Pilots of large scale gliders are towed up behind another model and let go of the line by radio. They need a compact servo mount: a tray with its servo, horn and pushrod, which draws the release pin of a tow hook in the nose. The hook itself carries the towline; this unit only moves the pin, in strokes of under a second, a few dozen on a flying day. It lives inside a dry but often damp-aired fuselage.

Owners glue the tray in once and do their own repairs. They want to change the servo at the field with one screwdriver, and to fit a spare from any model shop.

The maker is a small model-accessory workshop. Its thinnest cutter for 20 mm deep work is 3 mm, and one person assembles each batch by hand. The product should sell for at least five years.

| Item | Target or limit |
|---|---|
| Volume | 2,000 a year |
| Working pull on the rod | 12 N |
| Stall torque at the servo output, 6 V | 0.59 N m |
| Rod stroke | at least 25 mm, within 0.5 s at 6 V against 12 N |
| Supply | 4.8 to 6 V from the receiver, about 7 W at stall |
| Mass | at most 80 g |
| Room, without lead and rod | 75 long x 55 wide x 60 mm high |
| Servo | standard 40 x 20 mm case, lugs 54 mm overall, holes 48 x 10 mm |
| Output | standard 24-tooth spline, 5.8 mm |
| Plug | keyed three-way, 2.54 mm pitch |
| Hook rod | M3 thread, falls 10° toward the hook |
| Fuselage | bare wood; the skin rises at about 26° from level under one long edge |
| Cost to make | tray without servo 5 euros, complete unit 30 euros |

---

**Pull, stroke and the horn's radius**

1. The horn works 45° each way from roughly square to the rod. A hole at 22 mm gives 2 × 22 × sin 45° = 31 mm. A hole at 19 mm gives 26.9 mm, and about 1 mm of play would leave little for setting up, so the clevis goes at 22. Holes at 13, 16 and 19 mm stay for hooks that need less stroke.
2. At 22 mm the working pull takes 12 × 0.022 = 0.26 N m. Stall gives 0.59 / 0.022 = 27 N with the horn square. At the end of the stroke the lever shrinks to about 15 mm and the same torque makes 40 N. The tray must bear that.

**How the servo lies in the fuselage**

3. The servo lies on its broad side, so the horn swings upright beside the tray. The horn's tip reaches 50.9 mm above the rib's underside. Standing upright on the same 15 mm deck, the servo and horn would reach 15 + 47.7 = 62.7 mm, over the 60 mm limit. Hanging the servo through a cut-out fits in height, but needs four screws in thin plywood and an opening half as wide as the plate.
4. The deck is a plywood plate, 66 × 39 × 1.5 mm, on a pine rib 7 × 13.5 mm. The plate's own second moment is 39 × 1.5³ / 12 = 11 mm⁴; the rib's is 7 × 13.5³ / 12 = 1,435 mm⁴. The rib therefore carries the bending and offers broad wood faces for glue. The plate's rear edge is bevelled underneath to lie on the skin.

**Holding a servo with two screws**

5. Two PVC blocks locate the case. Their rear jaws stand 40.1 mm apart and take the rod's force. A wedge-shaped slot in each follows the lug and its gusset with 0.1 mm of play either side, and stops the servo twisting: the clevis pulls 24 mm in front of the jaws, so 40 × 24 / 48 puts about 20 N on each lug. The slot ends in a 1.65 mm radius, which the 3 mm cutter can make.
6. A flat strap, 1.5 × 15 mm, holds the case down. The blocks are 0.9 mm lower than the servo at the screws, so tightening bows the strap to a 160 mm radius until it seats on the blocks. More screw torque then bends it no further. Strain is 0.75 / 160.75 = 0.47%; in phenolic laminate at 8 GPa that is 37 MPa, and 37 × 5.6 mm³ / 6.85 mm gives 30 N an end.
7. At stall, at the worse end of the stroke, the servo tries to tip with 0.59 + 40 N × cos 10° × 9.9 mm + 0.06 for the rod's slope = 1.04 N m. The strap resists with 30 N × 36.8 mm = 1.10 N m. That is too little, since 0.1 mm on the 0.9 mm step already takes 11%. Glass-epoxy would press more than twice as hard and must replace the phenolic, which was drawn for the 5 euro tray. The same aim keeps the blocks routed, with no mould to pay for.

**219 to 1 inside a 20 mm case**

8. The motor is a bought 17 × 16 mm brushed type with 3.7 mN m at stall. Four spur stages, 9:47, 12:48, 10:35 and 10:30, give 219:1. At an assumed 73% efficiency the output is 3.7 × 219 × 0.73 = 0.59 N m. Three equal stages would need about 6:1 each; a 60-tooth last wheel at module 0.55 is 33 mm across and the case is 19.8.
9. Against 12 N the motor carries 0.264 / (219 × 0.73) = 1.65 mN m, 45% of stall. It then turns at about 7,500 of its 13,500 rpm, and 90° takes 0.44 s.
10. The last mesh carries 0.59 / 0.00825 = 72 N over 5.1 mm of tooth. With a form factor of 0.5 that is about 50 MPa at the root, half of what damp glass-filled nylon bears; the notch at the root may take up most of the rest. Moulded gears serve the cost aim; cut metal ones would each take machine time. The fast first gear is acetal and the motor pinion brass.
11. The output runs in a 6 × 10 × 3 mm ball bearing near the horn and on an 8 mm bronze bush below. The horn overhangs the bearing by 8.2 mm, so 40 N at the clevis and the gear force load the bearing with up to 90 N and the bush with up to 100 N. On the bush that is 100 / (8 × 2.4) = 5 MPa. The gears between motor and output run on two hardened pins, 1.5 and 1.2 mm.

**Knowing where the horn is, and where it must stop**

12. A potentiometer sits under the output, and a nylon key turns its shaft without play. A peg on the output gear meets stops 95° each way; the longest pulses ask for 92°. Peg, key and wiper are set 15° off, one spline tooth, so with the clevis at 22 mm the longest pulse only just brings it up to the horn's raised pad. There is no margin beyond that, and the transmitter's end points keep the working stroke well short of it.
13. The hook holds the towline, so there is no brake. The fuselage keeps rain off, so the case has no seals, only a rubber grommet for the lead. Damp air gets in, so the board must be lacquered and the potentiometer tested in it.

**Making**

- Plate and rib: sawn from strip and jig-drilled. Two dowels a side locate the blocks; the front ones run on into the rib.
- Blocks and strap: routed from flat stock.
- Case parts, gears, key, retainer, grommet and horn: moulded. Five years of sales spread the moulds over 10,000 units. Case walls are mostly 1.2 mm, and drafted. Gear bores have 0.03 mm of running play, which asks for ground core pins tuned at the first shots.
- Motor pinion: turned and hobbed.
- Pushrod: cut wire, 2.7 mm, with a rolled M3 thread and zinc plating.
- Label: die-cut film. Control board: etched, populated, programmed and lacquered.
- Bought: motor, potentiometer, bearing, bush, pins, dowels, screws, clevis, lock nut, lead and plug.

**Wires**

- The flat three-core lead leaves through the end wall near the output. Two motor wires and three potentiometer wires have loops, so the board can be lifted out.

**Assembly and service**

1. Glue rib, dowels and blocks to the plate.
2. Press the pinion on the motor and screw the motor under the case's deck. Fit potentiometer and retainer.
3. Press in the pins. Add first gear, bush, second gear, output gear with its key, third gear and bearing, with grease. Close the top.
4. Lay in the wired board, seat the grommet, close the bottom with four long screws and stick on the label.
5. Lower the servo between the blocks and screw down the strap.
6. Set the servo to mid-stroke, press on the horn square to the rod, and fit its screw and the linkage.

To change a servo, unplug the lead, unsnap the clevis, undo two strap screws and lift it out. The horn moves over to the new servo with its one screw. One screwdriver fits all three: their cross recesses are 3 mm.

**Check against the brief**

- Volume: to be tested, at the moulds and at hand assembly. Five years' supply of motor and potentiometer is still to be asked for.
- Pull of 12 N: met by calculation, at 45% of stall, or 56% at 4.8 V.
- Stall torque 0.59 N m: to be tested, since it rests on the assumed efficiency.
- Stroke: met, 31 mm, or 30 after play, against 25. Time: 0.44 s calculated at 6 V, to be tested.
- Supply: met, 6 V × 1.2 A = 7.2 W at stall.
- Mass: met, estimated at 68 g of 80.
- Room: met, about 67 × 48 × 51 mm of 75 × 55 × 60 with the horn anywhere in its travel, counting the clevis with the rod.
- Servo size: met with this servo. A spare from any model shop: missed. Cases longer than 40.1 mm don't go in, nor do thicker lugs or deeper gussets, and straight lugs 18 mm wide touch the strap before it seats. Before release the rear jaws must stand wider apart and the lug slots be wider, with packing for smaller servos, and the strap must clear straight lugs without pressing less; the sizes have to be taken from servos on sale. The model doesn't have these changes yet.
- Spline (24 teeth, 5.8 mm), plug (keyed, three-way, 2.54 mm) and rod (M3, falling 10°): met.
- Fuselage fit: to be tested. The servo overhangs the plate by 1.7 mm and clears the skin by only about 0.02 mm; a spare with a square bottom edge would hit it. The plate must first reach 2 mm further back.
- Cost: not costed; both sums must be worked out before release, with the glass-epoxy strap. Routed blocks and moulded gears serve it.

Weak spots still open:

- The gears may bear a stall, but not thousands of them. The notch at the root must be worked out for every gear, since the third mesh is stressed nearly as hard as the last; any gear that it leaves too weak must be metal. Wear at the working pull is to be tested.
- The strap's margin against tipping at stall is only 6%, and creep in damp air can use it up; the glass-epoxy strap must be drawn, and this is to be tested.
- In the 13 mm hole the clevis meets the horn's pad at an estimated 38°, so the end points must be set shorter there. The pad must be cut back, which would also give the 22 mm hole a margin.
- Gear backlash at the horn is an estimated 1 to 1.4°, about 0.5 mm at the clevis, which the stroke allows for.

**A motor that can overheat**

Left under current, a stalled motor soon gets hot: 7.2 W into 18 g of metal heats it by about 1 °C a second, inside a wooden fuselage. The transmitter's end points must be set so that the hook never stalls it. Since a jammed pin still can, the control board must cut the current once the horn has stood still under drive for 1 s, and give it back at the next command, so that the pilot can try the pin again. This cut-off isn't in the model yet. Each try then adds about 1 °C. Cutting off and trying again are both to be tested with the pin jammed. A spare servo may lack this cut-off; with one, only the end points and the pilot's switching back guard against a lasting stall.

design.py (build123d, millimetres) builds the pieces and their assembly, and ends with product, the parts list, where each made piece names the folder of its shop programs. Its other words: bodies: what moves as one, the first standing still; joins: how the copies of a body hold; joints: a tree, each at 0 in the pose drawn; flexible: thin and springy; loops: pins that close a linkage; couples: gears, screws, belts and cables; cables: drawn only; order: each copy with the way it comes from, and how far; show: about six seconds of the product at work; stands: false if it is held, hung or bolted down; mounted: what a wall, door or bench holds; along: threaded on before the wire is fixed; hosted: borne by the machine named in part_of; part_of: the larger machine; yearly: how many are made in a year; spec: the ratings, loads, sizes and flows of such a product; drives: what moves each axis; tools: tool points with their payload. Part 1 of 2:

FILE: design.py
"""Servo mount for a glider's towing hook: tray, standard servo, horn and pushrod."""

import math

from build123d import *


# ---- Tray
TRAY_L = 66
PLATE_W, PLATE_T = 39, 1.5
BEVEL_W, BEVEL_LAND = 2.5, 0.3  # the rear edge lies against the fuselage wall
RIB_T, RIB_H, RIB_R = 7, 13.5, 1.5
PLATE_TOP = RIB_H + PLATE_T

BLOCK_H = 19  # its top falls away outward, as the strap's seat
BLOCK_FRONT, BLOCK_BACK, BLOCK_SWEEP = 1.6, 25.8, 1  # y of its faces, and how far they lean in
BLOCK_CORNER_X, BLOCK_END_X, BLOCK_R = 30.2, 32, 2
FRONT_JAW_X = 22
POCKET_L = 40.1  # between the rear jaws, for a standard 40 x 20 servo
REAR_JAW_X = POCKET_L / 2
SLOT_X, SLOT_R, SLOT_PLAY = 27.2, 1.65, 0.1  # round end of the lug's slot, and the play before and behind the lug
BLOCK_EDGE = 0.3
PILOT_D, PILOT_DEPTH = 2.3, 12.5
DOWEL_D, DOWEL_L, DOWEL_HOLE, DOWEL_ROOM = 2, 10, 2.05, 0.5
DOWEL_X, DOWEL_YS, DOWEL_IN_RIB = 24.5, (4.5, 22), 4  # two place each block; the front one goes on into the rib

STRAP_L, STRAP_W, STRAP_T, STRAP_Y = 64, 15, 1.5, 16.8
STRAP_BOW_R, SEAT_ANGLE = 160, 8  # cut flat; its screws bow it over the servo until its ends lie on the blocks
STRAP_PITCH, STRAP_HOLE = 50.5, 3.4
STRAP_SINK_D = 4.4
STRAP_SCREW_D, STRAP_SCREW_L, STRAP_HEAD_D, STRAP_HEAD_RIM = 2.9, 13, 5.5, 0.3

# ---- Servo case: x along it, y across it, z up the shaft from the bottom cover
CASE_L, CASE_W, CASE_H, CASE_R = 39.8, 19.8, 38, 1.5
SERVO_BACK_Y = 40.7
LOWER_SEAM, UPPER_SEAM, SHOULDER_Z, BOSS_TOP = 4.2, 26.5, 35, 39.4
WALL, RIB = 1.2, 1
CORNER_R = WALL / 2  # inside, where walls and floors meet
DRAFT, DEEP_DRAFT = 1, 0.5
OUTPUT_X = 10 - CASE_L / 2
CROWN_R, HOOD_W, HOOD_END_X = 9.1, 17.4, 14  # the raised covers over the output gear and the third gear
BULGE_R, BULGE_X, BULGE_TOP = 7.2, 10.6, 37  # the lower one over the second gear
BOSS_D, SHAFT_HOLE = 12.2, 7.4
LABEL_L, LABEL_W, LABEL_T, LABEL_R, LABEL_X, LABEL_PLAY = 12, 15.8, 0.2, 0.5, 7.3, 0.1
LUG_SPAN, LUG_W, LUG_T = 54, 18, 2.5  # standard servo lugs
LUG_TIP_W = 17  # they taper, so that the bowed strap passes over them and seats on the blocks
LUG_PITCH, LUG_HOLE, LUG_GAP = (48, 10), 4.2, 2.4  # standard servo hole pattern
GUSSET_H, GUSSET_ROOT_X = (4, 0.5), 19.6  # at the case and at the lug's tip
BOTTOM_CHAMFER, CORNER_CUT, HEAD_SEAT_Z, HEAD_SEAT_R = 1, 3.5, 1.6, 2
SCREW_PITCH, POST_R = (35.4, 15.4), 2
CASE_SCREW_D, CASE_SCREW_L, CASE_HEAD = 2, 30, (3.6, 1.4)
CASE_HOLE, CASE_PILOT, CASE_PILOT_TOP = 2.2, 1.65, 32.6
DECK_UNDER, MOTOR_SEAT, MOTOR_STEP_D = 20.4, 18.8, 16.4  # the deck steps down over the motor
DECK_TOP, MOTOR_DECK = DECK_UNDER + WALL, MOTOR_SEAT + WALL
BAY_END_X = 2.5
LOWER_TONGUE_T, TONGUE_H, TONGUE_PLAY = 0.85, 1, 0.05  # the lower tongues fill the bay from end to end
UPPER_TONGUE_X, UPPER_TONGUE_L = -1, 7
LOCATORS = [(5.6, s * 8.2) for s in (-1, 1)]  # two pegs that keep the top cover's bearing seats in line
LOCATOR_D, LOCATOR_H, LOCATOR_BOSS_D, SOCKET_D, LOCATOR_PLAY = 1.5, 2, 3, 3.4, 0.15  # the play lets the long pin find its seat

# ---- Gear train, 219 to 1: module, pinion teeth, wheel teeth, pressure angle, and in modules the pinion's shift and each tooth's thinning
STAGES = [(0.3, 9, 47, 20, 0.35, 0.08), (0.3, 12, 48, 20, 0.35, 0.06), (0.4, 10, 35, 25, 0.2, 0.04), (0.55, 10, 30, 25, 0.2, 0.04)]
ADDENDUM, FLANK_DEPTH = 0.95, 0.85  # in modules; a full round root lies under the flanks
CENTRES = [m * (small + large) / 2 for m, small, large, *_ in STAGES]
RATIOS = [large / small for m, small, large, *_ in STAGES]
PIN1_X = OUTPUT_X + CENTRES[3]
PIN2_X = PIN1_X + CENTRES[2]
MOTOR_X = PIN1_X + CENTRES[0]
PIN1_D, PIN1_L, PIN2_D, PIN2_L, PIN_TOP = 1.5, 17.5, 1.2, 12, 36.9
PIN_GRIP, PIN_PLAY, PIN_LEAD, PIN_BOSS_D = 0.01, 0.01, 0.2, 4  # in the deck and in the top cover, whose seats ground core pins form
PIN_SLOT = 0.2  # the short pin's seat in the top cover is a slot along the line of the pins; its flats bear the driving force
GUIDE1_D, GUIDE2_D = 4.6, 3  # the top cover's bosses
RUN_PLAY, END_PLAY = 0.03, 0.1  # across a gear's bore, which a ground core pin forms, and at each of its ends
WHEEL_GAP = 0.6  # between wheels that pass over each other; 0.3 is left when all end play is used up
FIRST_FACE, SECOND_FACE, THIRD_FACE, OUTPUT_FACE = 1, 1.7, 3.1, 5.3
FIRST_Z = 22.2
SECOND_Z = FIRST_Z + FIRST_FACE + WHEEL_GAP
THIRD_Z = OUTPUT_Z = SECOND_Z + SECOND_FACE + WHEEL_GAP
THIRD_WHEEL_Z = OUTPUT_Z + OUTPUT_FACE + WHEEL_GAP - END_PLAY
GEARS_TOP = THIRD_WHEEL_Z + THIRD_FACE
PINION_Z, PINION_L, PINION_BORE = 20.8, 2.8, 1.5
KNURL_D, KNURL_DEPTH, KNURL_RIDGES = 1.58, 0.08, 12  # raised on the motor's shaft; it bites into the drilled bore
FIRST_H, FIRST_COLLAR = THIRD_Z - END_PLAY - FIRST_Z, (3, 0.3)  # the third gear runs on the collar
FIRST_HOLES, FIRST_HOLE_D, FIRST_HOLE_R = 6, 2.2, 4.2
SECOND_CUP, SECOND_HUB, SECOND_STEM_D = (8.2, 4.1), (10, 5.3), 5.2  # cup and hub: across, high
THIRD_COLLAR = 0.2  # under its pinion
THIRD_DISH = (10, 1.8)  # across, deep; the top cover's boss reaches into it
COLLAR_D, OUTPUT_ROOM_D = 6.8, 17.8
SPLINE_D, SPLINE_ROOT, SPLINE_TEETH, SPLINE_TOP, SPLINE_GRIP = 5.8, 5.25, 24, 43.6, 0.03
HORN_PILOT, HORN_PILOT_DEPTH = 2.1, 10
PEG_R, PEG_W, PEG_H = 7, 2.4, 3  # stop peg
STOP_R, STOP_L = (5.2, 8.3), 3.4  # stop blocks
STROKE = 45  # each way from where the horn stands, square to the rod; the transmitter's end points set it
TRAVEL, STOP_ANGLE = 92, 95  # each way from the middle of the potentiometer's track: on the longest pulses, and to the stops
OFF_CENTRE = 15  # peg, key and wiper stand one spline tooth past that middle, so that no pulse drives the clevis into the horn's pad
BEARING_BORE, BEARING_OD, BEARING_W, BEARING_Z = 6, 10, 3, 35.4  # MR106ZZ
BUSH_BORE, BUSH_OD, BUSH_L = 5, 8, 2.5  # it stands fast on the tower, and the output gear runs on its outside
BUSH_Z = OUTPUT_Z - END_PLAY
BEARING_GRIP, BUSH_GRIP = 0.02, 0.04
TOWER_D = 7.2  # the boss under the output gear
TOWER_RIBS, TOWER_RIB_L = (90, 135, 225, 270), 9  # to the side walls and screw posts
KEY_D, KEY_FLATS, KEY_H, KEY_GRIP = 4.8, 3.2, 2.8, 0.02  # a push fit on its flats, so that the feedback has no backlash
KEY_PLAY = 0.2  # it floats along its flats, so that side loads go to the bush
KEY_GATE_ROOM, KEY_GATE_H = 0.7, 1.2  # the mouth of its seat is let out at both ends, clear of its gate's vestige
KEY_Z = OUTPUT_Z + BUSH_L

# ---- Motor, potentiometer, board and lead
MOTOR_D, MOTOR_L, MOTOR_SHAFT, MOTOR_BOSS = 17, 16, 1.5, (5, 1.2)
MOTOR_EDGE = 0.4  # the can's chamfer, which clears a corner of that radius in its pocket
MOTOR_SCREW_PITCH, MOTOR_SCREW_D, MOTOR_SCREW_L, MOTOR_SCREW_HOLE = 11.4, 1.6, 3, 1.8
MOTOR_TAB, MOTOR_TAB_H = (-3, 4.5), 1.3
WELL_D, WELL_TOP, WINDOW_R = 5.1, 24, 7.5  # the pinion's well, open toward the first gear
POT_D, POT_H, POT_COLLAR, POT_SHAFT, POT_FLATS = 13, 6, (5, 4), 3, 1.4
POT_PEG_D, POT_PEG_R, POT_GRIP = 1.5, 5.4, 0.04  # collar and peg are pressed into the deck
POT_LUG_Y, POT_LUG_PITCH, POT_LUG_H = -5, 2.2, 2
POT_BACK = DECK_UNDER - POT_H
RETAINER_X, RETAINER_PITCH, RETAINER_W, RETAINER_T = -2.2, 12.4, 4.4, 1.5
RETAINER_POSTS = [(RETAINER_X, s * RETAINER_PITCH / 2) for s in (-1, 1)]
RETAINER_PIP_D, RETAINER_PRELOAD = 3, 0.35  # its pip bends its tongue as a leaf spring against the potentiometer
RETAINER_PLAY = 0.3  # round the motor's pocket and the board's ledge on it
RETAINER_SCREW_D, RETAINER_SCREW_L, RETAINER_HOLE, RETAINER_PILOT = 2.2, 6.5, 2.4, 1.75
BOARD_X, BOARD_L, BOARD_W, BOARD_T, BOARD_Z, BOARD_NOTCH_R = -9.5, 17.6, 16.8, 1, 7.2, 2.5
LEDGE_X, LEDGE_REACH, BOARD_PLAY = -12.5, 1.3, 0.2
LEAD_PADS = [(-3.5, y) for y in (2, 0, -2)]  # signal, plus, minus, on the board
MOTOR_PADS = [(7.6, y) for y in (3.5, -3.5)]
POT_PADS = [(OUTPUT_X - BOARD_X + k * POT_LUG_PITCH, -6.7) for k in (-1, 0, 1)]
PAD_HOLE = 0.8
CORE_D, MOTOR_WIRE_D, POT_WIRE_D = 1.3, 0.8, 0.7
NOTCH_W, NOTCH_H = 5.6, LOWER_SEAM - WALL
LEAD_Z = WALL + NOTCH_H / 2
GROMMET_NOSE, GROMMET_LIP, GROMMET_FLANGE, GROMMET_R = 1.6, 0.25, 1, 0.8
LEAD_SQUEEZE = 0.2  # the grommet grips the lead
PLUG_L, PLUG_W, PLUG_T, PLUG_PITCH = 14, 7.9, 2.7, 2.54  # three-way receiver plug

# ---- Horn and linkage
HORN_LEAN, ROD_FALL = 12.5, 10  # degrees
HORN_Z, HORN_HUB_D = 40, 8.8
ARM_Z, ARM_T, ARM_ROOT_R, ARM_TIP_R = 3.9, 2.4, 6.5, 4
HORN_HOLES, HORN_HOLE_D = (13, 16, 19, 22), 1.55
PAD_H, PAD_SLOPE, PAD_FOOT, PAD_END = 1.4, 23, 8, 6.4
RECESS_D, RECESS_Z, RECESS_FOOT, HORN_SCREW_HOLE = 9, 5, 0.8, 2.8
DIMPLE_AT, DIMPLE_D, DIMPLE_DEPTH = 10.7, 2.2, 0.15
HORN_SCREW_D, HORN_SCREW_L, HORN_HEAD = 2.6, 8, (5.4, 1.7)
CLEVIS_L, BARREL_L, BARREL_D, LEAF_R, LEAF_T, CLEVIS_PIN = 27.5, 8, 4.5, 2.6, 0.7, 1.5
ROD_D, ROD_THREAD, ROD_PITCH, ROD_THREAD_L, ROD_START = 2.7, 3, 0.5, 24, 18.5
ROD_L = 55
NUT_AF, NUT_H, NUT_TURN = 5.5, 2.4, 10

BASE = (Align.CENTER, Align.CENTER, Align.MIN)
CORNERS = [(sx * SCREW_PITCH[0] / 2, sy * SCREW_PITCH[1] / 2) for sx in (-1, 1) for sy in (-1, 1)]
INNER_L, INNER_W = CASE_L - 2 * WALL, CASE_W - 2 * WALL
DIVIDER_X = MOTOR_X - MOTOR_D / 2 - WALL
LEDGE_TIP_X = DIVIDER_X - LEDGE_REACH - RIB / 2


def slope(degrees):
    return math.tan(math.radians(degrees))


def polar(r, angle):
    return r * math.cos(angle), r * math.sin(angle)


def up(z):
    return Plane.XY.offset(z)


def down(z):
    """A sketch plane that extrudes downward; its y is mirrored."""
    return Plane((0, 0, z), x_dir=(1, 0, 0), z_dir=(0, 0, -1))


def drafted(sketch, height, angle):
    """An extrusion whose sides lean in by the angle."""
    solids = []
    for face in sketch.faces():
        with BuildPart() as part:
            extrude(face, height)
            draft([f for f in part.faces() if abs(f.normal_at().Z) < 0.5], Plane(face), angle)
        solids.append(part.part)
    return solids


def hollow(sketch, depth, angle, radius=CORNER_R):
    """A drafted room whose walls and floor meet in round corners."""
    mouth = Plane(sketch.face())
    with BuildPart() as room:
        add(drafted(sketch, depth, angle))
        corners = [e for e in room.edges() if mouth.to_local_coords(e @ 0.5).Z > depth / 4]
        fillet([e for e in corners if is_sharp(e, room.faces())], radius)
    return room.part


def is_sharp(edge, faces):
    normals = [f.normal_at(edge @ 0.5) for f in faces if edge in f.edges()]
    return normals[0].get_angle(normals[-1]) > 10


# ---- Sketches that several pieces share
def discs(plane, d, *places):
    with BuildSketch(plane) as sketch:
        with Locations(*(places or [(0, 0)])):
            Circle(d / 2)
    return sketch.sketch


def oblongs(plane, length, width, *places):
    with BuildSketch(plane) as sketch:
        with Locations(*places):
            Rectangle(length, width)
    return sketch.sketch


def flatted(plane, d, across):
    """A circle with two flats."""
    with BuildSketch(plane) as sketch:
        Circle(d / 2)
        Rectangle(d + 1, across, mode=Mode.INTERSECT)
    return sketch.sketch


def case_outline(plane):
    with BuildSketch(plane) as sketch:
        RectangleRounded(CASE_L, CASE_W, CASE_R)
    return sketch.sketch


def room_outline(plane, length, width, post_r):
    """The inside of a case part, less its four screw posts."""
    with BuildSketch(plane) as sketch:
        Rectangle(length, width)
        for x, y in CORNERS:
            with Locations((x + math.copysign(post_r, x), y + math.copysign(post_r, y))):
                RectangleRounded(4 * post_r, 4 * post_r, post_r, mode=Mode.SUBTRACT)
    return sketch.sketch


def toothed(plane, module, teeth, angle, shift, thinning, phase):
    """Involute spur teeth with full round roots; phase 0 puts a tooth on +x, 0.5 a gap."""
    alpha, pitch, gap = math.radians(angle), module * teeth / 2, math.pi / teeth
    base, tip = pitch * math.cos(alpha), pitch + module * (shift + ADDENDUM)
    foot = max(base, pitch + module * (shift - FLANK_DEPTH))

    def half(r):
        roll = math.acos(min(base / r, 1))
        return (math.pi / 2 + 2 * shift * math.tan(alpha) - thinning) / teeth + math.tan(alpha) - alpha - math.tan(roll) + roll

    roll = math.acos(base / foot)
    lean = roll + gap - half(foot)
    root = base * (1 / math.cos(lean) - math.tan(lean) + math.tan(roll))  # bottom of the arc that blends into both flanks
    radii = [foot + (tip - foot) * k / 4 for k in range(5)]
    with BuildSketch(plane) as sketch:
        with BuildLine():
            for k in range(teeth):
                middle = 2 * gap * (k + phase)
                rising = Spline(*[polar(r, middle - half(r)) for r in radii])
                falling = Spline(*[polar(r, middle + half(r)) for r in reversed(radii)])
                ThreePointArc(rising @ 1, polar(tip, middle), falling @ 0)
                ThreePointArc(falling @ 1, polar(root, middle + gap), polar(foot, middle + 2 * gap - half(foot)))
        make_face()
    return sketch.sketch


def pinion_teeth(z, stage):
    module, teeth, _, angle, shift, thinning = STAGES[stage]
    return toothed(up(z), module, teeth, angle, shift, thinning, 0)


def wheel_teeth(z, stage):
    module, _, teeth, angle, shift, thinning = STAGES[stage]
    return toothed(up(z), module, teeth, angle, -shift, thinning, 0.5)


def serrated(plane, grip=0):
    """The output spline."""
    step, tip, root = 2 * math.pi / SPLINE_TEETH, (SPLINE_D - grip) / 2, (SPLINE_ROOT - grip) / 2
    with BuildSketch(plane) as sketch:
        Polygon(*[polar(r, (k + f) * step) for k in range(SPLINE_TEETH) for r, f in ((root, -0.4), (tip, -0.1), (tip, 0.1), (root, 0.4))], align=None)
    return sketch.sketch


# ---- Tray
PLATE_SECTION = [(0, 0), (PLATE_W - BEVEL_W, 0), (PLATE_W, PLATE_T - BEVEL_LAND), (PLATE_W, PLATE_T), (0, PLATE_T)]
DOWELS = [(s * DOWEL_X, y) for s in (-1, 1) for y in DOWEL_YS]
DOWEL_ZS = (RIB_H - DOWEL_IN_RIB, RIB_H)  # lower ends of the front and the rear dowels
DOWEL_DEPTHS = [z + DOWEL_L + DOWEL_ROOM - PLATE_TOP for z in DOWEL_ZS]  # of their holes in a block
RIB_DOWELS = [(s * DOWEL_X, DOWEL_YS[0] - RIB_T / 2) for s in (-1, 1)]
BOW_END = STRAP_BOW_R * math.sin(math.radians(SEAT_ANGLE))  # the strap is straight from here outward


def bow(x):
    """How far the strap has dropped at x."""
    return STRAP_BOW_R - math.sqrt(STRAP_BOW_R**2 - min(x, BOW_END) ** 2) + max(x - BOW_END, 0) * slope(SEAT_ANGLE)


STRAP_Z = PLATE_TOP + CASE_W + bow(CASE_L / 2 - CASE_R)  # under its crown
SEAT_H = STRAP_Z - bow(STRAP_PITCH / 2) - PLATE_TOP  # a block's height at the screw


def seat(side, y, z):
    """The plane in which an end of the strap lies, with its origin at the screw."""
    return Plane(Pos(side * STRAP_PITCH / 2, y, z) * Rot(0, side * SEAT_ANGLE, 0))


def make_plate():
    with BuildPart() as plate:
        with BuildSketch(Plane.YZ):
            Polygon(*PLATE_SECTION, align=None)
        extrude(amount=TRAY_L / 2, both=True)
        with Locations(*DOWELS):
            Hole(DOWEL_HOLE / 2)
    return plate.part


def make_rib():
    with BuildPart() as rib:
        Box(TRAY_L, RIB_T, RIB_H, align=BASE)
        fillet(rib.edges().filter_by(Axis.X).group_by(Axis.Z)[0], RIB_R)
        with Locations(*[(x, y, RIB_H) for x, y in RIB_DOWELS]):
            Hole(DOWEL_HOLE / 2, DOWEL_IN_RIB)
    return rib.part


def block_outline(side):
    """Plan of a block: two jaws, and between them the slot for a lug. Its front wall follows the lug's gusset."""
    slot_back = SERVO_BACK_Y - UPPER_SEAM + SLOT_PLAY
    slot_front = slot_back - 2 * SLOT_R
    rake = (GUSSET_H[0] - GUSSET_H[1]) / (LUG_SPAN / 2 - GUSSET_ROOT_X)
    mouth = SERVO_BACK_Y - UPPER_SEAM - LUG_T - GUSSET_H[0] + rake * (FRONT_JAW_X - GUSSET_ROOT_X) - SLOT_PLAY
    with BuildSketch() as sketch:
        with BuildLine():
            nose = CenterArc((SLOT_X, slot_back - SLOT_R), SLOT_R, -90, 180)
            Polyline(nose @ 1, (REAR_JAW_X, slot_back), (REAR_JAW_X, BLOCK_BACK), (BLOCK_CORNER_X, BLOCK_BACK - BLOCK_SWEEP))
            ThreePointArc((BLOCK_CORNER_X, BLOCK_BACK - BLOCK_SWEEP), (BLOCK_END_X, (BLOCK_FRONT + BLOCK_BACK) / 2), (BLOCK_CORNER_X, BLOCK_FRONT + BLOCK_SWEEP))
            Polyline((BLOCK_CORNER_X, BLOCK_FRONT + BLOCK_SWEEP), (FRONT_JAW_X, BLOCK_FRONT), (FRONT_JAW_X, mouth), (FRONT_JAW_X + (slot_front - mouth) / rake, slot_front), nose @ 0)
        make_face()
        fillet(sketch.vertices().group_by(Axis.X)[-1], BLOCK_R)
        if side < 0:
            mirror(about=Plane.YZ, mode=Mode.REPLACE)
    return sketch.sketch


def block(side):
    bevel = seat(side, STRAP_Y, SEAT_H)
    with BuildPart() as part:
        extrude(block_outline(side), BLOCK_H, dir=(0, 0, 1))
        split(bisect_by=bevel, keep=Keep.BOTTOM)
        flat, sloping = part.faces().sort_by(Axis.Z).filter_by(lambda f: f.normal_at().Z > 0.9).group_by(lambda f: f.normal_at().Z < 0.999)
        chamfer(list(set(flat.edges()) ^ set(sloping.edges())), BLOCK_EDGE)
        with Locations(bevel):
            Hole(PILOT_D / 2, PILOT_DEPTH)
        for y, depth in zip(DOWEL_YS, DOWEL_DEPTHS):
            extrude(discs(up(0), DOWEL_HOLE, (side * DOWEL_X, y)), depth, mode=Mode.SUBTRACT)
    return part.part


def make_right_block():
    return block(1)


def make_left_block():
    return block(-1)


def make_strap():
    """As it sits, bowed by its screws."""
    end, tip = (BOW_END, -bow(BOW_END)), (STRAP_L / 2 + 1, -bow(STRAP_L / 2 + 1))
    with BuildPart() as strap:
        with BuildSketch(Plane.XZ):
            with BuildLine():
                ThreePointArc((-end[0], end[1]), (0, 0), end)
                Line(end, tip)
                Line((-end[0], end[1]), (-tip[0], tip[1]))
                offset(amount=STRAP_T, side=Side.LEFT)
            make_face()
        extrude(amount=STRAP_W, both=True)
        with BuildSketch():
            SlotOverall(STRAP_L, STRAP_W)
        extrude(amount=STRAP_W, both=True, mode=Mode.INTERSECT)
        with Locations(*[seat(s, 0, -bow(STRAP_PITCH / 2)).offset(STRAP_T) for s in (-1, 1)]):
            CounterSinkHole(STRAP_HOLE / 2, STRAP_SINK_D / 2, counter_sink_angle=90)
    return strap.part


# ---- Servo case
def make_bottom_cover():
    edge, start = INNER_W / 2 - TONGUE_PLAY, POST_R - SCREW_PITCH[0] / 2
    with BuildPart() as cover:
        add(drafted(case_outline(down(LOWER_SEAM)), LOWER_SEAM, DRAFT))
        chamfer(cover.edges().group_by(Axis.Z)[0], BOTTOM_CHAMFER)
        with BuildSketch(down(LOWER_SEAM), mode=Mode.PRIVATE) as room:
            add(room_outline(Plane.XY, INNER_L, INNER_W, HEAD_SEAT_R + RIB))
            for s in (-1, 1):  # the walls thicken under the tongues
                inner, outer = s * (edge - LOWER_TONGUE_T), s * CASE_W / 2
                Polygon((start, inner), (BAY_END_X, inner), (BAY_END_X + 3 * WALL, outer), (start, outer), align=None, mode=Mode.SUBTRACT)
        add(hollow(room.sketch, LOWER_SEAM - WALL, DRAFT), mode=Mode.SUBTRACT)
        add(drafted(discs(down(LOWER_SEAM), INNER_W - 2 * END_PLAY, (MOTOR_X, 0)), LOWER_SEAM - HEAD_SEAT_Z - RIB, DRAFT), mode=Mode.SUBTRACT)
        # Cut-off corners with seats for the screw heads
        with BuildSketch(up(HEAD_SEAT_Z)):
            with GridLocations(CASE_L, CASE_W, 2, 2):
                RegularPolygon(CORNER_CUT, 4)
            with Locations(*CORNERS):
                Circle(HEAD_SEAT_R)
        extrude(amount=-HEAD_SEAT_Z, mode=Mode.SUBTRACT)
        extrude(discs(up(0), CASE_HOLE, *CORNERS), LOWER_SEAM, mode=Mode.SUBTRACT)
        # Tongues, and three posts that keep the board under the middle case's ledges
        with BuildSketch(up(LOWER_SEAM)):
            with Locations(((BAY_END_X + start) / 2, 0)):
                RectangleRounded(BAY_END_X - start - 2 * TONGUE_PLAY, 2 * edge, CORNER_R)
            Rectangle(CASE_L, 2 * (edge - LOWER_TONGUE_T), mode=Mode.SUBTRACT)
        extrude(amount=TONGUE_H, taper=DRAFT)
        extrude(oblongs(up(WALL), 2 * WALL, WALL, (LEDGE_X, edge - WALL / 2), (LEDGE_X, WALL / 2 - edge)), BOARD_Z - BOARD_PLAY - WALL, taper=DEEP_DRAFT)
        extrude(oblongs(up(WALL), WALL, 2 * WALL, (DIVIDER_X - WALL, 0)), BOARD_Z - BOARD_PLAY - WALL, taper=DEEP_DRAFT)
        # Notch for the grommet
        extrude(oblongs(up(WALL), 4 * WALL, NOTCH_W, (-CASE_L / 2, 0)), NOTCH_H, mode=Mode.SUBTRACT)
    return cover.part


def pin_hole(x, d, mouth, floor):
    """A blind seat for a gear pin, with its lead-in."""
    lead = mouth + math.copysign(PIN_LEAD, floor - mouth)
    with BuildPart() as hole:
        with BuildSketch(Plane.XZ):
            Polygon((x, mouth), (x + d / 2 + PIN_LEAD, mouth), (x + d / 2, lead), (x + d / 2, floor), (x, floor), align=None)
        revolve(axis=Axis((x, 0, 0), (0, 0, 1)))
    return hole.part


def pin_slot(x, d, mouth, floor):
    """A blind seat that holds a gear pin across the line of the pins and leaves it free along that line, with its lead-in."""
    with BuildPart() as slot:
        with BuildSketch(up(mouth)):
            with Locations((x, 0)):
                SlotCenterToCenter(PIN_SLOT, d)
        extrude(amount=floor - mouth)
        with BuildSketch(up(mouth)):
            with Locations((x, 0)):
                SlotCenterToCenter(PIN_SLOT, d + 2 * PIN_LEAD)
        extrude(amount=PIN_LEAD, taper=45)
    return slot.part


def make_middle_case():
    height = UPPER_SEAM - LOWER_SEAM
    lean = height * slope(DEEP_DRAFT)
    pocket_d = MOTOR_D + 0.1 + 2 * (MOTOR_SEAT - LOWER_SEAM) * slope(DEEP_DRAFT)
    with BuildPart() as case:
        extrude(case_outline(up(LOWER_SEAM)), height, taper=DEEP_DRAFT)
        # From below: the motor's pocket, and the bay for potentiometer and board
        add(hollow(discs(up(LOWER_SEAM), pocket_d, (MOTOR_X, 0)), MOTOR_SEAT - LOWER_SEAM, DEEP_DRAFT, MOTOR_EDGE), mode=Mode.SUBTRACT)
        with BuildSketch(up(LOWER_SEAM), mode=Mode.PRIVATE) as bay:
            add(room_outline(Plane.XY, INNER_L, INNER_W, POST_R))
            split(bisect_by=Plane.YZ.offset(BAY_END_X), keep=Keep.BOTTOM)
            with Locations((MOTOR_X, 0)):
                Circle(pocket_d / 2 + RIB, mode=Mode.SUBTRACT)
        add(hollow(bay.sketch, DECK_UNDER - LOWER_SEAM, DEEP_DRAFT), mode=Mode.SUBTRACT)
        # Three ledges for the board, and the posts for the retainer's screws
        ledge = DECK_UNDER - BOARD_Z - BOARD_T
        add(drafted(oblongs(down(DECK_UNDER), WALL, LEDGE_REACH + RIB, *[(LEDGE_X, s * (INNER_W - LEDGE_REACH + RIB / 2) / 2) for s in (-1, 1)]), ledge, DEEP_DRAFT))
        add(drafted(oblongs(down(DECK_UNDER), LEDGE_REACH + RIB, WALL, (LEDGE_TIP_X + (LEDGE_REACH + RIB) / 2, 0)), ledge, DEEP_DRAFT))
        with BuildSketch(down(DECK_UNDER), mode=Mode.PRIVATE) as posts:
            for x, y in RETAINER_POSTS:
                with Locations((x, y)):
                    Circle(RETAINER_W / 2)
                    Rectangle(RETAINER_W, (INNER_W + WALL - RETAINER_PITCH) / 2, align=(Align.CENTER, Align.MIN if y > 0 else Align.MAX))
        add(drafted(posts.sketch, POT_H, DRAFT))
        extrude(discs(up(POT_BACK), RETAINER_PILOT, *RETAINER_POSTS), POT_H, taper=DEEP_DRAFT, mode=Mode.SUBTRACT)
        # From above: the gear tray, with its step over the motor and room for the output gear
        add(hollow(room_outline(down(UPPER_SEAM), INNER_L - 2 * lean, INNER_W - 2 * lean, POST_R), UPPER_SEAM - DECK_TOP, DEEP_DRAFT), mode=Mode.SUBTRACT)
        add(hollow(discs(down(DECK_TOP + CORNER_R), MOTOR_STEP_D, (MOTOR_X, 0)), DECK_TOP + CORNER_R - MOTOR_DECK, DRAFT), mode=Mode.SUBTRACT)
        extrude(discs(up(OUTPUT_Z - WHEEL_GAP), OUTPUT_ROOM_D, (OUTPUT_X, 0)), height, mode=Mode.SUBTRACT)
        # Two pegs and two tongues for the top cover
        extrude(discs(up(MOTOR_DECK), LOCATOR_BOSS_D, *LOCATORS), UPPER_SEAM - MOTOR_DECK, taper=DEEP_DRAFT)
        extrude(discs(up(UPPER_SEAM), LOCATOR_D, *LOCATORS), LOCATOR_H)
        chamfer(case.edges().group_by(Axis.Z)[-1], 0.3)
        edge = INNER_W / 2 - TONGUE_PLAY
        extrude(oblongs(up(DECK_TOP), UPPER_TONGUE_L, RIB, *[(UPPER_TONGUE_X, s * (edge - RIB / 2)) for s in (-1, 1)]), UPPER_SEAM - DECK_TOP + TONGUE_H, taper=DEEP_DRAFT)
        # Tower for the output's bush, with the potentiometer's seat and peg hole
        extrude(discs(up(DECK_TOP), TOWER_D, (OUTPUT_X, 0)), BUSH_Z - DECK_TOP, taper=DRAFT)
        spigot = extrude(discs(up(BUSH_Z), BUSH_BORE + BUSH_GRIP, (OUTPUT_X, 0)), BUSH_L - END_PLAY)
        chamfer(spigot.edges().group_by(Axis.Z)[-1], 0.3)
        for angle in TOWER_RIBS:
            with BuildSketch(up(DECK_TOP)):
                with Locations((OUTPUT_X, 0)):
                    Rectangle(TOWER_RIB_L, RIB, angle, align=(Align.MIN, Align.CENTER))
            extrude(amount=OUTPUT_Z - WHEEL_GAP - DECK_TOP, taper=DEEP_DRAFT)
        extrude(discs(up(DECK_UNDER), POT_COLLAR[0] - POT_GRIP, (OUTPUT_X, 0)), POT_COLLAR[1] + 0.3, mode=Mode.SUBTRACT)
        extrude(discs(up(DECK_UNDER), POT_SHAFT + 0.4, (OUTPUT_X, 0)), KEY_Z - DECK_UNDER, taper=DEEP_DRAFT, mode=Mode.SUBTRACT)
        extrude(discs(up(DECK_UNDER), POT_PEG_D - POT_GRIP, (OUTPUT_X - POT_PEG_R, 0)), WALL, mode=Mode.SUBTRACT)
        # Hood over the pinion, which carries the second gear's pin, and the long pin's boss
        first, second = FIRST_Z - END_PLAY, SECOND_Z + SECOND_CUP[1] - END_PLAY
        extrude(discs(up(MOTOR_DECK), WELL_D + 2 * RIB, (MOTOR_X, 0)), WELL_TOP + RIB - MOTOR_DECK, taper=DRAFT)
        extrude(discs(up(WELL_TOP + RIB), PIN_BOSS_D, (PIN2_X, 0)), second - WELL_TOP - RIB, taper=DRAFT)
        extrude(discs(up(MOTOR_SEAT), WELL_D, (MOTOR_X, 0)), WELL_TOP - MOTOR_SEAT, taper=DEEP_DRAFT, mode=Mode.SUBTRACT)
        with Locations((PIN1_X, 0, DECK_TOP)):
            Cone(WINDOW_R, WINDOW_R + (second - DECK_TOP) * slope(DEEP_DRAFT), second - DECK_TOP, align=BASE, mode=Mode.SUBTRACT)
        extrude(discs(up(MOTOR_DECK), PIN_BOSS_D, (PIN1_X, 0)), first - MOTOR_DECK, taper=DRAFT)
        add(pin_hole(PIN1_X, PIN1_D - PIN_GRIP, first, PIN_TOP - PIN1_L), mode=Mode.SUBTRACT)
        add(pin_hole(PIN2_X, PIN2_D - PIN_GRIP, second, PIN_TOP - PIN2_L), mode=Mode.SUBTRACT)
        extrude(discs(up(MOTOR_SEAT), MOTOR_SCREW_HOLE, *[(MOTOR_X, s * MOTOR_SCREW_PITCH / 2) for s in (-1, 1)]), WALL, mode=Mode.SUBTRACT)
        # Screw holes, cored from both ends
        for plane in (up(LOWER_SEAM), down(UPPER_SEAM)):
            add(drafted(discs(plane, CASE_HOLE + lean / 2, *CORNERS), height / 2, DEEP_DRAFT), mode=Mode.SUBTRACT)
    return case.part


def hood_outline(plane, inset):
    with BuildSketch(plane) as sketch:
        with Locations((OUTPUT_X, 0)):
            Rectangle(HOOD_END_X - OUTPUT_X - inset, HOOD_W - 2 * inset, align=(Align.MIN, Align.CENTER))
        fillet(sketch.vertices().group_by(Axis.X)[-1], 0.8)
        with Locations((OUTPUT_X, 0)):
            Circle(CROWN_R - inset)
    return sketch.sketch


def make_top_cover():
    ceiling, lug_top = SHOULDER_Z - WALL, UPPER_SEAM + LUG_T
    with BuildPart() as cover:
        extrude(case_outline(up(UPPER_SEAM)), SHOULDER_Z - UPPER_SEAM, taper=DEEP_DRAFT)
        fillet(cover.edges().group_by(Axis.Z)[-1], 0.6)
        extrude(hood_outline(up(SHOULDER_Z), 0), CASE_H - SHOULDER_Z, taper=DRAFT)
        chamfer(cover.edges().group_by(Axis.Z)[-1], 0.2)
        extrude(discs(up(SHOULDER_Z), 2 * BULGE_R, (BULGE_X, 0)), BULGE_TOP - SHOULDER_Z, taper=DRAFT)
        extrude(discs(up(CASE_H), BOSS_D, (OUTPUT_X, 0)), BOSS_TOP - CASE_H, taper=DRAFT)
        fillet(cover.edges().group_by(Axis.Z)[-1], 0.4)
        with BuildSketch(up(CASE_H - LABEL_T)):
            with Locations((LABEL_X, 0)):
                RectangleRounded(LABEL_L + 2 * LABEL_PLAY, LABEL_W + 2 * LABEL_PLAY, LABEL_R + LABEL_PLAY)
        extrude(amount=LABEL_T, mode=Mode.SUBTRACT)
        # Mounting lugs with open holes, and their gussets
        root, tip = GUSSET_ROOT_X, LUG_SPAN / 2
        with BuildSketch(up(UPPER_SEAM)) as lugs:
            Polygon((0, -LUG_W / 2), (root, -LUG_W / 2), (tip, -LUG_TIP_W / 2), (tip, LUG_TIP_W / 2), (root, LUG_W / 2), (0, LUG_W / 2), align=None)
            fillet(lugs.vertices().group_by(Axis.X)[-1], 1)
            mirror(about=Plane.YZ)
            with GridLocations(*LUG_PITCH, 2, 2):
                Circle(LUG_HOLE / 2, mode=Mode.SUBTRACT)
            with GridLocations(LUG_SPAN, LUG_PITCH[1], 2, 2):
                Rectangle(LUG_SPAN - LUG_PITCH[0], LUG_GAP, mode=Mode.SUBTRACT)
        extrude(amount=LUG_T)
        with BuildSketch(Plane.XZ):
            Polygon((-tip, lug_top), (tip, lug_top), (tip, lug_top + GUSSET_H[1]), (root, lug_top + GUSSET_H[0]), (-root, lug_top + GUSSET_H[0]), (-tip, lug_top + GUSSET_H[1]), align=None)
        extrude(amount=WALL / 2, both=True)
        # Room for the gears, less two columns with sockets for the middle case's pegs
        room = room_outline(up(UPPER_SEAM), INNER_L, INNER_W, POST_R) - discs(up(UPPER_SEAM), SOCKET_D, *LOCATORS)
        hood = hood_outline(up(ceiling), WALL) - discs(up(ceiling), SOCKET_D + 2 * (ceiling - UPPER_SEAM) * slope(DEEP_DRAFT), *LOCATORS)
        add(drafted(room, ceiling - UPPER_SEAM, DEEP_DRAFT), mode=Mode.SUBTRACT)
        add(drafted(hood, CASE_H - SHOULDER_Z, DRAFT), mode=Mode.SUBTRACT)
        extrude(discs(up(ceiling), 2 * (BULGE_R - WALL), (BULGE_X, 0)), BULGE_TOP - SHOULDER_Z, taper=DRAFT, mode=Mode.SUBTRACT)
        extrude(discs(up(UPPER_SEAM), OUTPUT_ROOM_D, (OUTPUT_X, 0)), ceiling - UPPER_SEAM, taper=DEEP_DRAFT, mode=Mode.SUBTRACT)
        extrude(discs(up(UPPER_SEAM), CASE_PILOT, *CORNERS), CASE_PILOT_TOP - UPPER_SEAM, taper=DEEP_DRAFT, mode=Mode.SUBTRACT)
        extrude(discs(up(UPPER_SEAM), LOCATOR_D + LOCATOR_PLAY, *LOCATORS), LOCATOR_H + 0.5, mode=Mode.SUBTRACT)
        # Two stop blocks for the output gear's peg, tied into the hood's walls
        with BuildSketch(down(CASE_H - WALL), mode=Mode.PRIVATE) as stops:
            for side in (-1, 1):
                with Locations(Pos(OUTPUT_X, 0) * Rot(0, 0, side * (180 - STOP_ANGLE)) * Pos(sum(STOP_R) / 2, -side * (PEG_W + STOP_L) / 2)):
                    Rectangle(STOP_R[1] - STOP_R[0], STOP_L)
        add(drafted(stops.sketch, CASE_H - WALL - THIRD_WHEEL_Z, DEEP_DRAFT))
        # Bearing seat, and the pins' bosses with a rib to each wall
        add(drafted(discs(down(CASE_H - WALL), BOSS_D, (OUTPUT_X, 0)), CASE_H - WALL - BEARING_Z, DRAFT))
        extrude(discs(up(BEARING_Z), BEARING_OD, (OUTPUT_X, 0)), BEARING_W, mode=Mode.SUBTRACT)
        with Locations((OUTPUT_X, 0, BEARING_Z)):
            Cone(BEARING_OD / 2 + 0.3, BEARING_OD / 2, 0.3, align=BASE, mode=Mode.SUBTRACT)
        extrude(discs(up(BEARING_Z), SHAFT_HOLE, (OUTPUT_X, 0)), BOSS_TOP - BEARING_Z, mode=Mode.SUBTRACT)
        for x, d, boss_d, top, pin_seat in ((PIN1_X, PIN1_D, GUIDE1_D, GEARS_TOP - THIRD_DISH[1], pin_hole), (PIN2_X, PIN2_D, GUIDE2_D, GEARS_TOP, pin_slot)):
            add(drafted(discs(down(CASE_H - WALL), boss_d, (x, 0)), CASE_H - WALL - top - END_PLAY, DRAFT))
            add(drafted(oblongs(down(CASE_H - WALL), RIB, HOOD_W - WALL, (x, 0)), CASE_H - WALL - BEARING_Z, DRAFT))
            add(pin_seat(x, d + PIN_PLAY, top + END_PLAY, PIN_TOP + END_PLAY), mode=Mode.SUBTRACT)
    return cover.part


def make_label():
    with BuildPart() as label:
        with BuildSketch():
            RectangleRounded(LABEL_L, LABEL_W, LABEL_R)
        extrude(amount=LABEL_T)
    return label.part


def lead_slot(plane):
    with BuildSketch(plane) as sketch:
        SlotOverall(3 * CORE_D - LEAD_SQUEEZE, CORE_D - LEAD_SQUEEZE, rotation=90)
    return sketch.sketch


def make_grommet():
    """The lead runs along z; z = 0 is the case's outside."""
    with BuildPart() as grommet:
        with BuildSketch():
            RectangleRounded(NOTCH_H + 2 * GROMMET_LIP, NOTCH_W + 2 * GROMMET_LIP, GROMMET_R)
        extrude(amount=GROMMET_NOSE, taper=9)
        fillet(grommet.edges().group_by(Axis.Z)[-1], GROMMET_R / 2)
        extrude(oblongs(down(0), NOTCH_H, NOTCH_W, (0, 0)), WALL + 0.05 + GROMMET_FLANGE)
        with BuildSketch(Plane.XZ) as flange:  # its ears clear the bottom cover's round corner, either way up
            with Locations((0, -WALL - 0.05)):
                Rectangle(NOTCH_H, GROMMET_FLANGE, align=(Align.CENTER, Align.MAX))
            chamfer(flange.vertices().group_by(Axis.Y)[-1], CORNER_R)
        extrude(amount=NOTCH_W / 2 + GROMMET_FLANGE, both=True)
        extrude(lead_slot(up(0)), NOTCH_W, both=True, mode=Mode.SUBTRACT)
    return grommet.part


# ---- Gears
def make_pinion():
    with BuildPart() as pinion:
        extrude(pinion_teeth(0, 0), PINION_L)
        Hole(PINION_BORE / 2)
    return pinion.part


def make_first_gear():
    collar = FIRST_H - FIRST_COLLAR[1]
    with BuildPart() as gear:
        extrude(wheel_teeth(0, 0), FIRST_FACE)
        extrude(pinion_teeth(FIRST_FACE, 1), collar - FIRST_FACE)
        extrude(discs(up(collar), FIRST_COLLAR[0]), FIRST_COLLAR[1])
        Hole((PIN1_D + RUN_PLAY) / 2)
        with PolarLocations(FIRST_HOLE_R, FIRST_HOLES):
            Hole(FIRST_HOLE_D / 2)
    return gear.part


def make_second_gear():
    stem = THIRD_WHEEL_Z - WHEEL_GAP - SECOND_Z
    with BuildPart() as gear:
        extrude(wheel_teeth(0, 1), SECOND_FACE)
        extrude(discs(up(SECOND_FACE), SECOND_HUB[0]), SECOND_HUB[1] - SECOND_FACE, taper=DRAFT)
        extrude(discs(up(SECOND_HUB[1]), SECOND_STEM_D), stem - SECOND_HUB[1], taper=DRAFT)
        extrude(pinion_teeth(stem, 2), GEARS_TOP - SECOND_Z - stem)
        extrude(discs(up(0), SECOND_CUP[0]), SECOND_CUP[1], taper=DRAFT, mode=Mode.SUBTRACT)
        Hole((PIN2_D + RUN_PLAY) / 2)
    return gear.part


def make_third_gear():
    height = GEARS_TOP - THIRD_Z
    with BuildPart() as gear:
        extrude(discs(up(0), FIRST_COLLAR[0]), THIRD_COLLAR)
        extrude(pinion_teeth(THIRD_COLLAR, 3), height - THIRD_FACE - THIRD_COLLAR)
        extrude(wheel_teeth(height - THIRD_FACE, 2), THIRD_FACE)
        add(drafted(discs(down(height), THIRD_DISH[0]), THIRD_DISH[1], DRAFT), mode=Mode.SUBTRACT)
        fillet(gear.faces().filter_by(Plane.XY).sort_by(Axis.Z)[-2].edges(), 0.5)
        Hole((PIN1_D + RUN_PLAY) / 2)
    return gear.part


def make_output_gear():
    collar, journal, top = BEARING_Z - OUTPUT_Z, HORN_Z - END_PLAY - OUTPUT_Z, SPLINE_TOP - OUTPUT_Z
    with BuildPart() as gear:
        extrude(wheel_teeth(0, 3), OUTPUT_FACE)
        extrude(discs(up(OUTPUT_FACE), COLLAR_D), collar - OUTPUT_FACE, taper=DRAFT)
        extrude(discs(up(collar), BEARING_BORE + BEARING_GRIP), journal - collar)
        chamfer(gear.edges().group_by(Axis.Z)[-1], 0.08)
        extrude(serrated(up(journal).rotated((0, 0, -HORN_LEAN))), top - journal)
        with BuildSketch(Plane.XZ):  # lead-in for the horn
            Polygon((SPLINE_D / 2 - 0.4, top), (SPLINE_D / 2 + 0.1, top - 0.5), (SPLINE_D / 2 + 0.1, top), align=None)
        revolve(axis=Axis.Z, mode=Mode.SUBTRACT)
        extrude(oblongs(up(OUTPUT_FACE).rotated((0, 0, OFF_CENTRE)), PEG_R, PEG_W, (-PEG_R / 2, 0)), PEG_H, taper=DRAFT)
        # Bore for the bush, seat for the key, and the horn screw's pilot
        extrude(discs(up(0), BUSH_OD + RUN_PLAY), BUSH_L, mode=Mode.SUBTRACT)
        Cone(BUSH_OD / 2 + 0.3, BUSH_OD / 2 - 0.1, 0.4, align=BASE, mode=Mode.SUBTRACT)
        extrude(flatted(up(BUSH_L).rotated((0, 0, OFF_CENTRE)), KEY_D + KEY_PLAY, KEY_FLATS - KEY_GRIP), KEY_H + 2 * END_PLAY, mode=Mode.SUBTRACT)
        extrude(flatted(up(BUSH_L).rotated((0, 0, OFF_CENTRE)), KEY_D + 2 * KEY_GATE_ROOM, KEY_FLATS - KEY_GRIP), KEY_GATE_H, mode=Mode.SUBTRACT)
        add(drafted(discs(down(top), HORN_PILOT), HORN_PILOT_DEPTH, DEEP_DRAFT), mode=Mode.SUBTRACT)
    return gear.part


def make_pot_key():
    with BuildPart() as key:
        extrude(flatted(up(0), KEY_D, KEY_FLATS), KEY_H)
        chamfer(key.edges().group_by(Axis.Z)[-1], 0.3)
        extrude(flatted(up(0), POT_SHAFT + 2 * RUN_PLAY, POT_FLATS - KEY_GRIP), KEY_H, mode=Mode.SUBTRACT)
    return key.part


def make_pot_retainer():
    """A bar on two screws, with a tongue toward -x. Its back follows the motor's pocket, and is notched to slide down the board's ledge."""
    reach = RETAINER_X - OUTPUT_X
    with BuildPart() as retainer:
        with BuildSketch() as outline:
            SlotCenterToCenter(RETAINER_PITCH, RETAINER_W, rotation=90)
            Rectangle(reach, RETAINER_W, align=(Align.MAX, Align.CENTER))
            with Locations((-reach, 0)):
                Circle(RETAINER_W / 2)
            fillet(outline.vertices().filter_by(lambda v: abs(v.X + RETAINER_W / 2) < 0.1 and abs(v.Y) < RETAINER_W), RIB)
            with Locations((MOTOR_X - RETAINER_X, 0)):
                Circle(MOTOR_X - DIVIDER_X + RETAINER_PLAY, mode=Mode.SUBTRACT)
            with Locations((LEDGE_TIP_X - RETAINER_PLAY - RETAINER_X, 0)):
                RectangleRounded(RETAINER_W, WALL + 2 * RETAINER_PLAY, CORNER_R, align=(Align.MIN, Align.CENTER), mode=Mode.SUBTRACT)
        extrude(amount=RETAINER_T, taper=DRAFT)
        extrude(discs(up(RETAINER_T), RETAINER_PIP_D, (-reach, 0)), RETAINER_PRELOAD, taper=30)
        with GridLocations(0, RETAINER_PITCH, 1, 2):
            Hole(RETAINER_HOLE / 2)
    return retainer.part


def make_board():
    with BuildPart() as board:
        with BuildSketch():
            Rectangle(BOARD_L, BOARD_W)
            with Locations(*[(x - BOARD_X, y) for x, y in CORNERS if x < 0]):
                Circle(BOARD_NOTCH_R, mode=Mode.SUBTRACT)
            with Locations(*LEAD_PADS, *MOTOR_PADS, *POT_PADS):
                Circle(PAD_HOLE / 2, mode=Mode.SUBTRACT)
        extrude(amount=BOARD_T)
    return board.part


# ---- Horn and pushrod
def make_horn():
    """The arm points along +y."""
    reach, face = HORN_HOLES[-1], ARM_Z + ARM_T
    touch = math.asin((ARM_ROOT_R - ARM_TIP_R) / reach)
    (x0, y0), (x1, y1) = polar(ARM_ROOT_R, touch), polar(ARM_TIP_R, touch)
    with BuildPart() as horn:
        with BuildSketch(up(ARM_Z)):
            with BuildLine():
                ThreePointArc((-x0, y0), (0, -ARM_ROOT_R), (x0, y0))
                Line((x0, y0), (x1, reach + y1))
                ThreePointArc((x1, reach + y1), (0, reach + ARM_TIP_R), (-x1, reach + y1))
                Line((-x1, reach + y1), (-x0, y0))
            make_face()
        extrude(amount=ARM_T, taper=DRAFT)
        # Raised pad round the screw, which ramps down to the arm
        extrude(horn.faces().sort_by(Axis.Z)[-1], PAD_H, taper=PAD_SLOPE)
        with BuildSketch(Plane.YZ):
            Polygon((PAD_FOOT, face), (2 * reach, face), (2 * reach, face + 2 * PAD_H), (2 * PAD_END - PAD_FOOT, face + 2 * PAD_H), align=None)
        extrude(amount=reach, both=True, mode=Mode.SUBTRACT)
        add(drafted(discs(down(ARM_Z), HORN_HUB_D), ARM_Z, DRAFT))
        extrude(serrated(up(0), SPLINE_GRIP), SPLINE_TOP - HORN_Z, mode=Mode.SUBTRACT)
        Cone(SPLINE_D / 2 + 0.15, SPLINE_D / 2 - 0.35, 0.5, align=BASE, mode=Mode.SUBTRACT)
        add(drafted(discs(down(face + PAD_H), RECESS_D), face + PAD_H - RECESS_Z, 3), mode=Mode.SUBTRACT)
        chamfer(horn.edges().filter_by_position(Axis.Z, RECESS_Z - 0.01, RECESS_Z + 0.01).filter_by(GeomType.CIRCLE), RECESS_FOOT)
        Hole(HORN_SCREW_HOLE / 2)
        with Locations(*[(0, r) for r in HORN_HOLES]):
            Hole(HORN_HOLE_D / 2)
        extrude(discs(up(face), DIMPLE_D, (0, DIMPLE_AT)), -DIMPLE_DEPTH, mode=Mode.SUBTRACT)
    return horn.part

def make_pushrod():
    with BuildPart() as rod:
        Cylinder(ROD_THREAD / 2, ROD_THREAD_L, align=BASE)
        Cylinder(ROD_D / 2, ROD_L, align=BASE)
    return rod.part


# ---- Bought parts
def make_clevis():
    """M3 spring-steel clevis: the pin lies along z at the origin, the barrel along +x."""
    neck, gap = CLEVIS_L - BARREL_L, BARREL_D - 2 * LEAF_T
    with BuildPart() as clevis:
        with BuildSketch():
            Circle(LEAF_R)
            Polygon((0, -LEAF_R), (neck, -1.8), (neck, 1.8), (0, LEAF_R), align=None)
            with Locations((neck - 1, 0)):
                Rectangle(BARREL_L + 1, BARREL_D + 1, align=(Align.MIN, Align.CENTER))
        extrude(amount=BARREL_D / 2, both=True)
        with BuildSketch():  # the leaves round off into the rolled barrel
            Polygon((-3, 0), (CLEVIS_L, 0), (CLEVIS_L, BARREL_D / 2 - 0.02), (neck - 1, BARREL_D / 2 - 0.02), (neck - 9, 3.5), (-3, 3.5), align=None)
        revolve(axis=Axis.X, mode=Mode.INTERSECT)
        with BuildSketch(Plane.XZ):
            RectangleRounded(2 * neck, gap, 1)
        extrude(amount=BARREL_D, both=True, mode=Mode.SUBTRACT)
        extrude(discs(Plane.YZ.offset(CLEVIS_L), ROD_THREAD), -BARREL_L - 2, mode=Mode.SUBTRACT)
        extrude(discs(up(-BARREL_D / 2 - 0.3), CLEVIS_PIN), BARREL_D)
        extrude(discs(up(BARREL_D / 2), 2.6), 0.15, taper=45)
    return clevis.part


def make_lock_nut():
    with BuildPart() as nut:
        with BuildSketch():
            RegularPolygon(NUT_AF / 2, 6, major_radius=False)
        extrude(amount=NUT_H)
        with BuildSketch(Plane.XZ):
            r = NUT_AF / 2
            Polygon((ROD_THREAD / 2, 0), (r - 0.05, 0), (r + 0.55, 0.35), (r + 0.55, NUT_H - 0.35), (r - 0.05, NUT_H), (ROD_THREAD / 2, NUT_H), align=None)
        revolve(axis=Axis.Z, mode=Mode.INTERSECT)
    return nut.part


def cross_recess(top, span):
    with BuildPart() as recess:
        with BuildSketch(up(top)):
            Rectangle(span, span / 4.5)
            Rectangle(span / 4.5, span)
            RegularPolygon(span / 3.2, 4)
        extrude(amount=-span / 2)
        with Locations((0, 0, top - span / 2)):
            Cone(span / 6, span / 1.9, span / 2, align=BASE, mode=Mode.INTERSECT)
    return recess.part


def pan_screw(d, length, head_d, head_h, point):
    with BuildPart() as screw:
        Cylinder(head_d / 2, head_h, align=BASE)
        fillet(screw.edges().group_by(Axis.Z)[-1], 0.45 * head_h)
        with BuildSketch(Plane.XZ):
            Polygon((0, 0), (0, -length), (max(d / 2 - point, d / 10), -length), (d / 2, point - length), (d / 2, 0), align=None)
        revolve(axis=Axis.Z)
        add(cross_recess(head_h, 0.56 * head_d), mode=Mode.SUBTRACT)
    return screw.part


def make_case_screw():
    return pan_screw(CASE_SCREW_D, CASE_SCREW_L, *CASE_HEAD, 0.5)


def make_horn_screw():
    return pan_screw(HORN_SCREW_D, HORN_SCREW_L, *HORN_HEAD, 0.6)


def make_motor_screw():
    return pan_screw(MOTOR_SCREW_D, MOTOR_SCREW_L, 3.2, 1.3, 0.2)


def make_retainer_screw():
    return pan_screw(RETAINER_SCREW_D, RETAINER_SCREW_L, 4.2, 1.8, 1.8)


STRAP_HEAD_H = STRAP_HEAD_RIM + (STRAP_HEAD_D - STRAP_SCREW_D) / 2


def make_strap_screw():
    with BuildPart() as screw:
        with BuildSketch(Plane.XZ):
            r, head = STRAP_SCREW_D / 2, STRAP_HEAD_D / 2
            Polygon((0, 0), (0, -STRAP_SCREW_L), (0.2, -STRAP_SCREW_L), (r, 2.3 - STRAP_SCREW_L), (r, -STRAP_HEAD_H), (head, -STRAP_HEAD_RIM), (head, 0), align=None)
        revolve(axis=Axis.Z)
        add(cross_recess(0, 3), mode=Mode.SUBTRACT)
    return screw.part


def plain_pin(d, length, edge):
    with BuildPart() as pin:
        Cylinder(d / 2, length, align=BASE)
        chamfer(pin.edges().filter_by(GeomType.CIRCLE), edge)
    return pin.part


def make_long_pin():
    return plain_pin(PIN1_D, PIN1_L, 0.1)


def make_short_pin():
    return plain_pin(PIN2_D, PIN2_L, 0.1)


def make_dowel():
    return plain_pin(DOWEL_D, DOWEL_L, 0.3)


def ring(bore, outside, width, edge):
    with BuildPart() as part:
        Cylinder(outside / 2, width, align=BASE)
        Hole(bore / 2)
        chamfer(part.edges().filter_by(GeomType.CIRCLE), edge)
    return part.part


def make_bush():
    return ring(BUSH_BORE, BUSH_OD, BUSH_L, 0.2)


def make_bearing_inner():
    return ring(BEARING_BORE, BEARING_BORE + 1.1, BEARING_W, 0.1)


def make_bearing_outer():
    with BuildPart() as outer:
        add(ring(BEARING_OD - 1.1, BEARING_OD, BEARING_W, 0.1))
        with Locations((0, 0, 0.2)):  # balls and shields
            add(ring(BEARING_BORE + 1.2, BEARING_OD - 0.6, BEARING_W - 0.4, 0.1))
    return outer.part


def make_motor():
    """Can, end cap and two ferrite magnets; z = 0 is its front face."""
    with BuildPart() as motor:
        extrude(discs(down(0), MOTOR_D), MOTOR_L)
        chamfer(motor.edges().group_by(Axis.Z)[-1], MOTOR_EDGE)
        extrude(discs(up(0), MOTOR_BOSS[0]), MOTOR_BOSS[1])
        extrude(discs(down(-MOTOR_L), MOTOR_BOSS[0]), MOTOR_BOSS[1])
        extrude(discs(down(-2), MOTOR_D - 1.4), MOTOR_L - 3.5, mode=Mode.SUBTRACT)
        with BuildSketch(down(-3)):
            Circle(MOTOR_D / 2 - 0.5)
            Circle(MOTOR_D / 2 - 2.7, mode=Mode.SUBTRACT)
            Rectangle(4, MOTOR_D, mode=Mode.SUBTRACT)
        extrude(amount=9)
        extrude(discs(up(-MOTOR_L), MOTOR_SHAFT + 0.04), MOTOR_L + MOTOR_BOSS[1], mode=Mode.SUBTRACT)
        extrude(discs(down(0), MOTOR_SCREW_D, *[(0, s * MOTOR_SCREW_PITCH / 2) for s in (-1, 1)]), 2.5, mode=Mode.SUBTRACT)
        extrude(oblongs(down(-MOTOR_L), 0.3, 1.5, *[(MOTOR_TAB[0], s * MOTOR_TAB[1]) for s in (-1, 1)]), MOTOR_TAB_H)
    return motor.part


def make_motor_rotor():
    """Shaft with a straight knurl, three-pole armature with its windings, and commutator."""
    knurl = PINION_Z - MOTOR_SEAT
    with BuildPart() as rotor:
        extrude(discs(up(0.1 - MOTOR_L), MOTOR_SHAFT), MOTOR_L - 0.1 + knurl)
        with BuildSketch(up(knurl)):
            Circle(KNURL_D / 2)
            with PolarLocations(KNURL_D / 2, KNURL_RIDGES):
                Circle(KNURL_DEPTH, mode=Mode.SUBTRACT)
        extrude(amount=PINION_L - 0.4)
        extrude(discs(up(knurl + PINION_L - 0.4), KNURL_D - 2.5 * KNURL_DEPTH), 0.4, taper=20)
        with BuildSketch(down(-4)):
            Circle(MOTOR_D / 2 - 3)
            with PolarLocations(5, 3):
                Rectangle(5, 1.4, mode=Mode.SUBTRACT)
        extrude(amount=7)
        with BuildSketch(down(-2.8)):
            with PolarLocations(2.9, 3, 60):
                RectangleRounded(2.6, 3.4, 0.8)
        extrude(amount=9.4)
        extrude(discs(down(-2.1), 3), MOTOR_L - 3.7)
    return rotor.part


def make_pot():
    """z = 0 is the face that seats under the deck."""
    with BuildPart() as pot:
        extrude(discs(down(0), POT_D), POT_H)
        chamfer(pot.edges().group_by(Axis.Z)[0], 0.3)
        extrude(discs(up(0), POT_COLLAR[0]), POT_COLLAR[1])
        chamfer(pot.edges().group_by(Axis.Z)[-1], 0.3)
        extrude(discs(up(0), POT_PEG_D, (-POT_PEG_R, 0)), WALL)
        extrude(discs(down(-2), POT_D - 2), 2.2, mode=Mode.SUBTRACT)
        extrude(discs(up(-2), POT_SHAFT + 0.04), POT_COLLAR[1] + 2, mode=Mode.SUBTRACT)
        extrude(oblongs(down(-POT_H), 1.2, 0.3, *[(k * POT_LUG_PITCH, -POT_LUG_Y) for k in (-1, 0, 1)]), POT_LUG_H)
    return pot.part


def make_pot_shaft():
    flats = KEY_Z - END_PLAY - DECK_UNDER
    with BuildPart() as shaft:
        extrude(discs(down(-2.1), POT_D - 3), 2)  # wiper carrier
        extrude(discs(up(-2.1), POT_SHAFT), flats + 2.1)
        extrude(flatted(up(flats), POT_SHAFT, POT_FLATS), KEY_H - END_PLAY)
        chamfer(shaft.edges().group_by(Axis.Z)[-1], 0.3)
    return shaft.part


def make_plug():
    """The lead enters at x = 0; two chamfered edges key it in the receiver."""
    with BuildPart() as plug:
        Box(PLUG_L, PLUG_W, PLUG_T, align=(Align.MIN, Align.CENTER, Align.MIN))
        chamfer(plug.edges().filter_by(Axis.X).group_by(Axis.Z)[-1], 0.6)
        with Locations(*[(PLUG_L, k * PLUG_PITCH, PLUG_T / 2) for k in (-1, 0, 1)]):
            Box(12, 0.9, 0.9, mode=Mode.SUBTRACT)
        with Locations(*[(PLUG_L / 2, k * PLUG_PITCH, PLUG_T) for k in (-1, 0, 1)]):
            Box(4, 1.4, 0.6, mode=Mode.SUBTRACT)
    return plug.part


# ---- Places
SERVO = Pos(0, SERVO_BACK_Y, PLATE_TOP + CASE_W / 2) * Rot(90, 0, 0)
SHAFT_WAY = [0, -1, 0]
BACK_WAY = [0, 1, 0]
